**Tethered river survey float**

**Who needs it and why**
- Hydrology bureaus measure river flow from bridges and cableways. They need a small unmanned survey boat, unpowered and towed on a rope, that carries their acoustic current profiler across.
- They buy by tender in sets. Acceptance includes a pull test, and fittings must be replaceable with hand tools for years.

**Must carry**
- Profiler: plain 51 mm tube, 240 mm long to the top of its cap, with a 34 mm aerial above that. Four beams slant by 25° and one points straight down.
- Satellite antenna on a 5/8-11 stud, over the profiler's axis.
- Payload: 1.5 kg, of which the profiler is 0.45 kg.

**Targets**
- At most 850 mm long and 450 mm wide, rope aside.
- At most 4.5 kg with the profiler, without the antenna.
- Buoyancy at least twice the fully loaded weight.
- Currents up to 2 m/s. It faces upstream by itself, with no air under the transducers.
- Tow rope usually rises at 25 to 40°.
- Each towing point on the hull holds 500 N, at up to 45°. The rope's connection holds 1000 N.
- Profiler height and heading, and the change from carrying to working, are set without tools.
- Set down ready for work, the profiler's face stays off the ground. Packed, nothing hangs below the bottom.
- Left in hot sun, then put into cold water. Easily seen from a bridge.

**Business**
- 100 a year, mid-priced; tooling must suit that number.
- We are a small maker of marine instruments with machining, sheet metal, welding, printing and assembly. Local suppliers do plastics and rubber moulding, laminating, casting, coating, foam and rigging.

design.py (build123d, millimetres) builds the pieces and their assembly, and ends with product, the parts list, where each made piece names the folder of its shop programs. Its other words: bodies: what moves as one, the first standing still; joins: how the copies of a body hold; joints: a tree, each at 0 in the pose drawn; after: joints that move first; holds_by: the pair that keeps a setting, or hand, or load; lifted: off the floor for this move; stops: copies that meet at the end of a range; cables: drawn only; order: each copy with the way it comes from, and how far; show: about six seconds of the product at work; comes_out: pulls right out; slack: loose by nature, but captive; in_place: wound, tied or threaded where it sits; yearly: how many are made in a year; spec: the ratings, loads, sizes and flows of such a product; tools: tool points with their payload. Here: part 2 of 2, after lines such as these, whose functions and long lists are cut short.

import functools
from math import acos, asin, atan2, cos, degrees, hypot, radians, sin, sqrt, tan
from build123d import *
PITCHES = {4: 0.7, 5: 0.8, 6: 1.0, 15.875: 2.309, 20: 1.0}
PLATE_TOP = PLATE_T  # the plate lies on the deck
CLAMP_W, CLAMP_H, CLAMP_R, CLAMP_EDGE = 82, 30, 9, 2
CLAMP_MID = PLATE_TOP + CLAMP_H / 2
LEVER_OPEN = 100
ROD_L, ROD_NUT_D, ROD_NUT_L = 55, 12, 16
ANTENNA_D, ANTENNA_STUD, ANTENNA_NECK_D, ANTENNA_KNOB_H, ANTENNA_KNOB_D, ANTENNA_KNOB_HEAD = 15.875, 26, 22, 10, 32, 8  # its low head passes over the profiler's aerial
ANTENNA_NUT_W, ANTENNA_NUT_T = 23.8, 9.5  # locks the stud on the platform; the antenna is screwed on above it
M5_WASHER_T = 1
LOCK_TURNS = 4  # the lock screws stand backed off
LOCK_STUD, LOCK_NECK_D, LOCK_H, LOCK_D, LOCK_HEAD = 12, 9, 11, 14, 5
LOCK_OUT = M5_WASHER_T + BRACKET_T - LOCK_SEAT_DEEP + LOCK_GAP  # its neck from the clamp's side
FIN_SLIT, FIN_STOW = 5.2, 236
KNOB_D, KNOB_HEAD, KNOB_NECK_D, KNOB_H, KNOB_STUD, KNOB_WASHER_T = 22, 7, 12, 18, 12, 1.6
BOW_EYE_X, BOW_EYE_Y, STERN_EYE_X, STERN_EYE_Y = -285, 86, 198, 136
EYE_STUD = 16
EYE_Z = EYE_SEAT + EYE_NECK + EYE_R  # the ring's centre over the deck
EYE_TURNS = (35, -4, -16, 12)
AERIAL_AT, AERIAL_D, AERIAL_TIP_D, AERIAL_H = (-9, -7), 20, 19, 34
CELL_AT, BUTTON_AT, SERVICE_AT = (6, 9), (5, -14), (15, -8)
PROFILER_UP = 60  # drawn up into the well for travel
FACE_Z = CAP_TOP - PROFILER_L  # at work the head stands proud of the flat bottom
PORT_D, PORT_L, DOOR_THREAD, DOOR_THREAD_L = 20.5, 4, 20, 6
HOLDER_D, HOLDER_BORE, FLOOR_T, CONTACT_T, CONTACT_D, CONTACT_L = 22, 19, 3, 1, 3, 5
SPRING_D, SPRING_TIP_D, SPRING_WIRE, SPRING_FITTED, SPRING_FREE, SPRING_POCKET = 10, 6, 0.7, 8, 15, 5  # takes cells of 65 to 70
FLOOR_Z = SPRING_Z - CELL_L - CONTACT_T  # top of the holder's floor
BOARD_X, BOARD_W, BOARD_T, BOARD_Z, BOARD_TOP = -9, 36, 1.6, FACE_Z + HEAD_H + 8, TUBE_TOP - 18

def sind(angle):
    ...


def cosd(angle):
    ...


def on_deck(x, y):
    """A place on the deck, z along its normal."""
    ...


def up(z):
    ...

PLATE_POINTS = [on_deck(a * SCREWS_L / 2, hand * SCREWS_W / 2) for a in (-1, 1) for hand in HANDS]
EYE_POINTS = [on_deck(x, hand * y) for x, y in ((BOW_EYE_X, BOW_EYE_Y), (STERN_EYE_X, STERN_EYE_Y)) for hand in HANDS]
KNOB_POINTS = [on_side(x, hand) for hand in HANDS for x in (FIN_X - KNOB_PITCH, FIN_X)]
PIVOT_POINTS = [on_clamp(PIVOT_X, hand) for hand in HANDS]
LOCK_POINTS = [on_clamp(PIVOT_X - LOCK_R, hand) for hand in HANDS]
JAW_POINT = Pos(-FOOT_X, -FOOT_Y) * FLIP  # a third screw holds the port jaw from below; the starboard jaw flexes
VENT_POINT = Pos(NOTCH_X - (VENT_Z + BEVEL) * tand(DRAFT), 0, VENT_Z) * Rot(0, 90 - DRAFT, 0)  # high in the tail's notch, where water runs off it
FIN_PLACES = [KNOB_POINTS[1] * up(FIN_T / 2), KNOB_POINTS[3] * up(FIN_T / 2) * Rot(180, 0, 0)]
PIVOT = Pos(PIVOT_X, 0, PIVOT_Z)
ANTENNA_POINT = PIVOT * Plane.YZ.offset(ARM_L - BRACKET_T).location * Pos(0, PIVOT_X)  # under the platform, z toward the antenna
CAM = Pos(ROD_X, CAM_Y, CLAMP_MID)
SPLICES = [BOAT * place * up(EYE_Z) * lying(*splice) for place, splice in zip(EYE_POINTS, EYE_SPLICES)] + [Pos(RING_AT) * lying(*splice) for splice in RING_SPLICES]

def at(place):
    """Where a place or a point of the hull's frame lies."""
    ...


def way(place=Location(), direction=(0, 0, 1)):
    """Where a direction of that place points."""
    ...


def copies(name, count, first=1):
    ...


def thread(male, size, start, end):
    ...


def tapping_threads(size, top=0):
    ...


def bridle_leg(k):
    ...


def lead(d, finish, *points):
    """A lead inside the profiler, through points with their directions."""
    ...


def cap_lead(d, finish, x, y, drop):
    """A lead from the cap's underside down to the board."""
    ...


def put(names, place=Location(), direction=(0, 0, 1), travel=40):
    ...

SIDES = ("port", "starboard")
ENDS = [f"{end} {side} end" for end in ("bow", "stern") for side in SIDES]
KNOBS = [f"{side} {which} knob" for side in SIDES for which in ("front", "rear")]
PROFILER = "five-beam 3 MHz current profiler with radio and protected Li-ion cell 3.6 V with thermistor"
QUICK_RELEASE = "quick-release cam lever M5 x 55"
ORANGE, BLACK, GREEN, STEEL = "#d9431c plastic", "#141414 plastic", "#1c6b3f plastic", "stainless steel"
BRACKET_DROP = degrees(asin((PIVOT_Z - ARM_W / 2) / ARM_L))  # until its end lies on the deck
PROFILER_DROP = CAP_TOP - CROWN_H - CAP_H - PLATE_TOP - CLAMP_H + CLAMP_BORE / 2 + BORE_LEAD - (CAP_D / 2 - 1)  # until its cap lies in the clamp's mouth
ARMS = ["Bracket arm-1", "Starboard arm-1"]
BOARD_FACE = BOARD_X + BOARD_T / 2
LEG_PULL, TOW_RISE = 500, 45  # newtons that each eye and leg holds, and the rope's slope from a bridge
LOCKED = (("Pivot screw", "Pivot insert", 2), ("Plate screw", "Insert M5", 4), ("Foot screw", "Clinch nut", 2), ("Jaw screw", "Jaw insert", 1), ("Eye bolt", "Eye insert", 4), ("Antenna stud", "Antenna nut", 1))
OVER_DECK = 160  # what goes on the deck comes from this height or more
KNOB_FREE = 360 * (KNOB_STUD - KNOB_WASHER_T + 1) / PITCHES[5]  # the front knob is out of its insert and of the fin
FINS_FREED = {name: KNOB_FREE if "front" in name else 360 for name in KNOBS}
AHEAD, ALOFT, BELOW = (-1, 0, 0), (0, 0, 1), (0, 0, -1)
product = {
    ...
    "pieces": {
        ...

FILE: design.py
        "Foot screw": {"bought": "ISO4762 M4x30", "material": "stainless steel 316", "finish": STEEL},
        "Foot washer": {"bought": "ISO7089 M4", "material": "stainless steel 316", "finish": STEEL},
        "Jaw insert": {"bought": "self-tapping threaded insert M4, 6.5 x 8", "material": "brass C360", "finish": "brass", "grams": 1, "threads": tapping_threads(4)},
        "Jaw screw": {"bought": "ISO10642 M4x10", "material": "stainless steel 316", "finish": STEEL},
        "Drag ring": {"bought": "ORING 51x2", "material": "rubber EPDM"},
        "Pivot insert": {"bought": "INSERT M5x10", "material": "brass C360", "finish": "brass"},
        "Lock insert": {"bought": "self-tapping threaded insert M5, 8 x 10, with flange", "material": "brass C360", "finish": "brass", "grams": 3, "threads": tapping_threads(5, M5_WASHER_T)},
        "Clamp rod": {"bought": QUICK_RELEASE, "material": "stainless steel 316", "finish": STEEL, "grams": 13, "threads": thread(True, 5, [0, -20, 0], [0, -ROD_L, 0])},
        "Clamp lever": {"bought": QUICK_RELEASE, "material": "aluminium 6061-T6", "finish": "#141414 paint", "grams": 15},
        "Cam washer": {"bought": "spacer washer 5.2 x 12 x 5 for cam levers", "material": "PA6", "finish": BLACK, "grams": 1},
        "Rod nut": {"bought": "knurled self-locking adjusting nut M5 x 16", "material": "aluminium 6061-T6", "finish": "#26242e paint", "grams": 4, "threads": thread(False, 5, [0, 0, 0], [0, 0, ROD_NUT_L])},
        "Bracket arm": {"folder": "bracket_arm", "material": "aluminium 6061-T6", "finish": "#121012 paint"},
        "Starboard arm": {"folder": "starboard_arm", "material": "aluminium 6061-T6", "finish": "#121012 paint"},
        "Bracket platform": {"folder": "bracket_platform", "material": "aluminium 6061-T6", "finish": "#121012 paint"},
        "Antenna stud": {"bought": "survey stud 5/8-11 UNC x 26, low knurled head 32", "material": "aluminium 6061-T6", "finish": "aluminium", "grams": 32, "threads": thread(True, ANTENNA_D, [0, 0, 0], [0, 0, -ANTENNA_STUD])},
        "Antenna nut": {"bought": "thin hex nut 5/8-11 UNC", "material": "aluminium 6061-T6", "finish": "aluminium", "grams": 8, "threads": thread(False, ANTENNA_D, [0, 0, 0], [0, 0, ANTENNA_NUT_T])},
        "Friction washer": {"bought": "nylon penny washer 5.3 x 20 x 1", "material": "PA6", "finish": "white plastic", "grams": 0.3},
        "Bracket washer": {"bought": "NYLON M5", "finish": BLACK},
        "Pivot washer": {"bought": "ISO7089 M5", "material": "stainless steel 316", "finish": STEEL},
        "Disc spring": {"bought": "disc spring DIN 2093 A10, 10 x 5.2 x 0.5, free height 0.75", "material": "stainless spring steel 301", "finish": STEEL, "grams": 0.2},
        "Pivot screw": {"bought": "ISO7380 M5x16", "material": "stainless steel 316", "finish": STEEL},
        "Lock screw": {"bought": "knurled thumb screw M5 x 12, nylon head", "material": "stainless steel 316", "finish": BLACK, "grams": 4, "threads": thread(True, 5, [0, 0, 0], [0, 0, -LOCK_STUD])},
        "Fin": {"folder": "fin", "material": "acetal (POM)", "finish": BLACK},
        "Fin washer": {"bought": "retaining washer M5 12 x 1.6, with barbs that grip the thread", "material": "PA6", "finish": BLACK, "grams": 0.2},
        "Fin knob": {"bought": "knurled thumb screw M5 x 12, nylon head 22", "material": "stainless steel 316", "finish": BLACK, "grams": 8, "threads": thread(True, 5, [0, 0, 0], [0, 0, -KNOB_STUD])},
        "Eye base": {"folder": "eye_base", "material": "acetal (POM)", "finish": BLACK},
        "Eye bolt": {"bought": "shouldered eye bolt M6 x 16", "material": "stainless steel 316", "finish": STEEL, "grams": 18, "threads": thread(True, 6, [0, 0, 0], [0, 0, -EYE_STUD])},
        "Thimble": {"bought": "wire rope thimble for 3 mm rope", "material": "stainless steel 316", "finish": STEEL, "grams": 3},
        "Rope eye": {"bought": "stainless wire rope 7 x 7, 2.4 mm, PVC-coated to 3 mm", "material": "stainless steel 316", "finish": GREEN, "grams": 3},
        "Ferrule": {"bought": "duplex swage sleeve for bare 2.4 mm wire rope", "material": "aluminium 5052-H32", "finish": "aluminium", "grams": 2},
        "Tow ring": {"bought": "welded ring 6 x 35", "material": "stainless steel 316", "finish": STEEL, "grams": 29},
        "Profiler tube": {"bought": PROFILER, "material": "PVC", "finish": "#c4c6cf plastic", "grams": 160},
        "Transducer head": {"bought": PROFILER, "material": "PVC", "finish": BLACK, "grams": 115},
        "Profiler board": {"bought": PROFILER, "material": "FR4", "finish": "green plastic", "grams": 55},
        "Cell holder": {"bought": PROFILER, "material": "aluminium 6061-T6", "finish": "aluminium", "grams": 21, "threads": thread(False, DOOR_THREAD, [0, 0, 0], [0, 0, -DOOR_THREAD_L - 2])},
        "Holder floor": {"bought": PROFILER, "material": "PVC", "finish": BLACK, "grams": 1},
        "Plus contact": {"bought": PROFILER, "material": "brass C360", "finish": "brass", "grams": 0.7},
        "Cell": {"bought": "protected Li-ion cell 3.6 V 3.4 Ah, 18.6 x 69, button top", "material": "steel DC01", "finish": "blue plastic", "grams": 48},
        "Cell spring": {"bought": f"conical battery contact spring {SPRING_D} x {SPRING_WIRE}, free length {SPRING_FREE}", "material": "stainless spring steel 301", "finish": STEEL, "grams": 0.4},
        "Battery plug": {"bought": PROFILER, "material": "aluminium 6061-T6", "finish": "#1a181c paint", "grams": 9, "threads": thread(True, DOOR_THREAD, [0, 0, -PORT_L], [0, 0, -PORT_L - DOOR_THREAD_L])},  # thread and pocket are bare
        "Cap seal": {"bought": "ORING 18x1.5"},
        "Profiler cap": {"bought": PROFILER, "material": "PVC", "finish": "#1a181c plastic", "grams": 40},
    },
    "bodies": {
        "hull": [],
        "profiler": ["Profiler tube-1", "Transducer head-1", "Profiler board-1", "Profiler cap-1", "Cell holder-1", "Holder floor-1", "Plus contact-1", "Cell-1", "Cell spring-1", "Battery plug-1", "Cap seal-1"],
        "lever": ["Clamp lever-1"],
        "bracket": [*ARMS, "Bracket platform-1", "Antenna stud-1", "Antenna nut-1"],
        **{f"{side} lock": [f"Lock screw-{k}"] for k, side in enumerate(SIDES, 1)},
        **{f"{side} fin": [f"Fin-{k}"] for k, side in enumerate(SIDES, 1)},
        **{name: [f"Fin knob-{k}", f"Fin washer-{k}"] for k, name in enumerate(KNOBS, 1)},
        **{name: [f"Thimble-{k}", f"Rope eye-{k}", f"Ferrule-{k}"] for k, name in enumerate(ENDS, 1)},
        "apex": ["Tow ring-1", *copies("Thimble", 4, 5), *copies("Rope eye", 4, 5), *copies("Ferrule", 4, 5)],
    },
    "joins": [
        ["Vent-1", "Hull-1", "snap"],
        ["Gasket-1", "Deck plate-1", "glue"],
        *[[arm, "Bracket platform-1", "weld"] for arm in ARMS],  # TIG
        *[[insert, "Clamp-1", "press"] for insert in copies("Pivot insert", 2)],  # heat-set
        *[[nut, "Deck plate-1", "press"] for nut in copies("Clinch nut", 2)],
        *[[f"Fin washer-{k}", f"Fin knob-{k}", "press"] for k in range(1, 5)],  # its barbs keep it on the stud
        *[[f"{male}-{k}", f"{female}-{k}", "glue"] for male, female, count in LOCKED for k in range(1, count + 1)],  # a thread-locker that a key undoes
        *[[end, "Profiler tube-1", "glue"] for end in ("Transducer head-1", "Profiler cap-1")],  # closed by the profiler's maker
        *[["Cell holder-1", end, "glue"] for end in ("Profiler cap-1", "Holder floor-1")],
        ["Plus contact-1", "Holder floor-1", "press"],
        ["Cell spring-1", "Battery plug-1", "press"],  # its last coil grips in the pocket
        ["Profiler board-1", "Transducer head-1", "glue"],  # potted, likewise
        *[[f"Rope eye-{k}", f"Thimble-{k}", "tie"] for k in range(1, 9)],  # the rope is drawn tight in the thimble's groove
        *[[f"Ferrule-{k}", f"Rope eye-{k}", "crimp"] for k in range(1, 9)],
        *[[thimble, "Tow ring-1", "linked"] for thimble in copies("Thimble", 4, 5)],
    ],
    "joints": [
        {"name": "lever", "type": "hinge", "on": "hull", "moves": "lever", "at": at(CAM), "axis": way(direction=(0, 0, -1)), "range": [0, LEVER_OPEN], "holds_by": ["Clamp lever-1", "Cam washer-1"]},
        {"name": "profiler", "type": "turn-slide", "on": "hull", "moves": "profiler", "at": at(up(CLAMP_MID)), "axis": way(), "range": [-PROFILER_DROP, PLATE_TOP + CLAMP_H - FACE_Z],
         "after": {"lever": LEVER_OPEN}, "comes_out": True, "lifted": True, "holds_by": ["Clamp-1", "Profiler tube-1"]},
        {"name": "bracket", "type": "hinge", "on": "hull", "moves": "bracket", "at": at(PIVOT), "axis": way(direction=(0, -1, 0)), "range": [-BRACKET_DROP, 90], "holds_by": ["Friction washer-1", "Bracket arm-1"]},
        *[{"name": f"{side} lock", "type": "screw", "on": "hull", "moves": f"{side} lock", "at": at(place), "axis": way(place), "pitch": PITCHES[5], "range": [-360 * LOCK_TURNS, 360 * (LOCK_STUD + M5_WASHER_T - LOCK_OUT) / PITCHES[5]],
           "after": {"bracket": 90}, "comes_out": True} for side, place in zip(SIDES, LOCK_POINTS)],
        *[{"name": name, "type": "screw", "on": "hull", "moves": name, "at": at(place), "axis": way(place), "pitch": PITCHES[5], "range": [0, KNOB_FREE],
           "comes_out": True} for name, place in zip(KNOBS, KNOB_POINTS)],
        *[{"name": f"{side} fin", "type": "hinge", "on": "hull", "moves": f"{side} fin", "at": at(FIN_PLACES[k]), "axis": way(FIN_PLACES[k]),
           "after": {name: FINS_FREED[name] for name in KNOBS[2 * k:2 * k + 2]}, "lifted": True, "holds_by": [f"Fin washer-{2 * k + 2}", f"Fin-{k + 1}"]} for k, side in enumerate(SIDES)],
        *[{"name": name, "type": "ball", "on": "hull", "moves": name, "at": at(place * up(EYE_Z)), "axis": way(place * Rot(0, 0, turn), (0, 1, 0)), "slack": True}
          for name, place, turn in zip(ENDS, EYE_POINTS, EYE_TURNS)],  # a thimble linked through its eye
        {"name": "apex", "type": "ball", "on": "hull", "moves": "apex", "at": at(on_deck(BOW_EYE_X, 0) * up(EYE_Z)), "axis": way(), "slack": True},  # it has no pivot, but hangs on the four legs
    ],
    "stops": [
        {"joint": "lever", "at": 0, "between": ["Clamp lever-1", "Clamp rod-1"]},
        {"joint": "lever", "at": LEVER_OPEN, "between": ["Clamp lever-1", "Clamp rod-1"]},
        {"joint": "profiler.slide", "at": -PROFILER_DROP, "between": ["Profiler cap-1", "Clamp-1"]},
        {"joint": "bracket", "at": -BRACKET_DROP, "between": ["Bracket platform-1", "Hull-1"]},
        {"joint": "bracket", "at": 90, "between": ["Bracket arm-1", "Lock screw-1"]},
        *[{"joint": f"{side} lock", "at": -360 * LOCK_TURNS, "between": [f"Lock screw-{k}", ARMS[k - 1]]} for k, side in enumerate(SIDES, 1)],
    ],
    # The hull has no electrics. The profiler's one rail is its 3.6 V cell, about 0.4 A. Plus: stud and red lead to the board. Minus: spring, plug, holder and black lead.
    # The board feeds the transducers by the thick cable, and the aerial (grey coaxial), the button (blue pair) and the service socket (white, four cores) in the fixed cap.
    "cables": [
        *[bridle_leg(k) for k in range(4)],
        lead(0.9, "red plastic", ((*CELL_AT, FLOOR_Z - CONTACT_L), BELOW), ((BOARD_FACE, CELL_AT[1], FLOOR_Z - 18), AHEAD)),
        lead(0.9, "black plastic", ((CELL_AT[0], CELL_AT[1] - HOLDER_D / 2, FLOOR_Z), (0, -1, 0)), ((BOARD_FACE, CELL_AT[1] - HOLDER_D, FLOOR_Z), AHEAD)),
        cap_lead(1.2, "grey plastic", BOARD_FACE + 5, AERIAL_AT[1], 6),
        cap_lead(1.5, "blue plastic", *BUTTON_AT, 14),
        cap_lead(2, "white plastic", *SERVICE_AT, 24),
        lead(2.5, "black plastic", ((8, 0, BOARD_Z), ALOFT), ((BOARD_FACE, 0, BOARD_Z + 16), AHEAD)),
    ],
    "order": [
        {"put": ["Hull-1"]},
        *[put(f"Insert M5-{k}", place) for k, place in enumerate(PLATE_POINTS + KNOB_POINTS, 1)],
        *[put(f"Eye insert-{k}", place, travel=OVER_DECK) for k, place in enumerate(EYE_POINTS, 1)],
        put("Vent-1", VENT_POINT),
        *[step for k, place in enumerate(EYE_POINTS, 1) for step in (
            put(f"Eye base-{k}", place, travel=OVER_DECK + 50),
            put(f"Eye bolt-{k}", place, travel=OVER_DECK + 80))],
        {"group": "clamp", "steps": [
            {"put": ["Clamp-1"]},
            *[put(f"{name}-{k}", place) for name, places in (("Pivot insert", PIVOT_POINTS), ("Lock insert", LOCK_POINTS)) for k, place in enumerate(places, 1)],
            put("Jaw insert-1", JAW_POINT),
            put("Drag ring-1", direction=BELOW)]},
        {"group": "mount", "steps": [
            {"put": ["Deck plate-1"]},
            put(copies("Clinch nut", 2), direction=(0, 0, -1)),
            put("@clamp"),
            put(copies("Foot washer", 2), travel=50),
            put(copies("Foot screw", 2), travel=80),
            put("Jaw screw-1", JAW_POINT),
            put("Gasket-1", direction=BELOW)]},
        put("@mount", travel=OVER_DECK + 80),
        put(copies("Plate washer", 4), travel=OVER_DECK + 100),
        put(copies("Plate screw", 4), travel=OVER_DECK + 120),
        {"group": "quick release", "steps": [{"put": ["Clamp rod-1", "Clamp lever-1"]}, put("Cam washer-1", direction=(0, -1, 0), travel=60)]},
        put("@quick release", direction=(0, 1, 0), travel=70),
        put("Rod nut-1", direction=(0, -1, 0)),
        *[put(f"Friction washer-{k}", place) for k, place in enumerate(PIVOT_POINTS, 1)],
        {"group": "bracket", "steps": [
            {"put": ["Bracket platform-1"]},
            put(ARMS, direction=AHEAD),
            put("Antenna stud-1", ANTENNA_POINT, BELOW),
            put("Antenna nut-1", ANTENNA_POINT)]},
        put("@bracket", travel=OVER_DECK + 170),
        *[put(f"{name}-{k + first}", place) for name, first, places in (("Bracket washer", 1, PIVOT_POINTS), ("Pivot washer", 1, PIVOT_POINTS), ("Disc spring", 1, PIVOT_POINTS),
                                                                        ("Disc spring", 3, PIVOT_POINTS), ("Disc spring", 5, PIVOT_POINTS), ("Pivot screw", 1, PIVOT_POINTS), ("Lock screw", 1, LOCK_POINTS))
          for k, place in enumerate(places)],
        *[put(f"Fin-{k}", place) for k, place in enumerate(KNOB_POINTS[1::2], 1)],
        *[step for k, (name, place) in enumerate(zip(KNOBS, KNOB_POINTS), 1) for step in (
            {"group": name, "steps": [{"put": [f"Fin knob-{k}"]}, put(f"Fin washer-{k}", place, (0, 0, -1), 25)]},
            put(f"@{name}", place, travel=80))],
        {"put": copies("Thimble", 4), "in_place": "opened"},
        {"put": ["Tow ring-1"], "from": [0, 0, 1], "travel": 60},
        *[{"put": [thimble], "in_place": "opened"} for thimble in copies("Thimble", 4, 5)],
        *[{"put": [eye], "in_place": "threaded"} for eye in copies("Rope eye", 8)],
        *[{"put": [f"Ferrule-{k}"], "from": list(place.x_axis.direction), "travel": 20} for k, place in enumerate(SPLICES, 1)],
        {"group": "profiler", "steps": [
            {"put": ["Profiler tube-1", "Transducer head-1", "Profiler board-1", "Profiler cap-1", "Cell holder-1", "Holder floor-1", "Plus contact-1"]},
            put("Cell-1", travel=100),
            {"group": "plug", "steps": [{"put": ["Battery plug-1"]}, put(["Cap seal-1", "Cell spring-1"], direction=BELOW)]},
            put("@plug")]},
        put("@profiler", travel=OVER_DECK + 270),
    ],
    "show": [
        {"move": {"lever": LEVER_OPEN, **FINS_FREED}, "seconds": 0.8},
        {"move": {"profiler.slide": PROFILER_UP, "profiler.turn": 45, "port fin": FIN_STOW, "starboard fin": FIN_STOW}, "seconds": 1.2},
        {"move": {"profiler.slide": 0, "profiler.turn": 0, "port fin": 0, "starboard fin": 0}, "seconds": 1.2},
        {"move": {"lever": 0, **{name: 0 for name in KNOBS}}, "seconds": 0.8},
        {"move": {"bracket": 90}, "seconds": 1},
        {"move": {"port lock": -360 * LOCK_TURNS, "starboard lock": -360 * LOCK_TURNS}, "seconds": 0.6},
        {"move": {"apex.lean": -30, **{f"{name}.turn": 12 for name in ENDS}}, "seconds": 1.2},
    ],
    "tools": [{"on": "Clamp-1", "at": at(up(CLAMP_MID)), "payload_kg": 1.5}],
    "spec": {"grams": 3800,
             "loads": [{"on": f"Eye bolt-{k}", "newtons": LEG_PULL, "at": at(place * up(EYE_Z)), "way": way(direction=(-cosd(TOW_RISE), 0, sind(TOW_RISE)))} for k, place in enumerate(EYE_POINTS, 1)]
             + [{"on": "Tow ring-1", "newtons": 2 * LEG_PULL, "way": way(direction=AHEAD)}]},
}
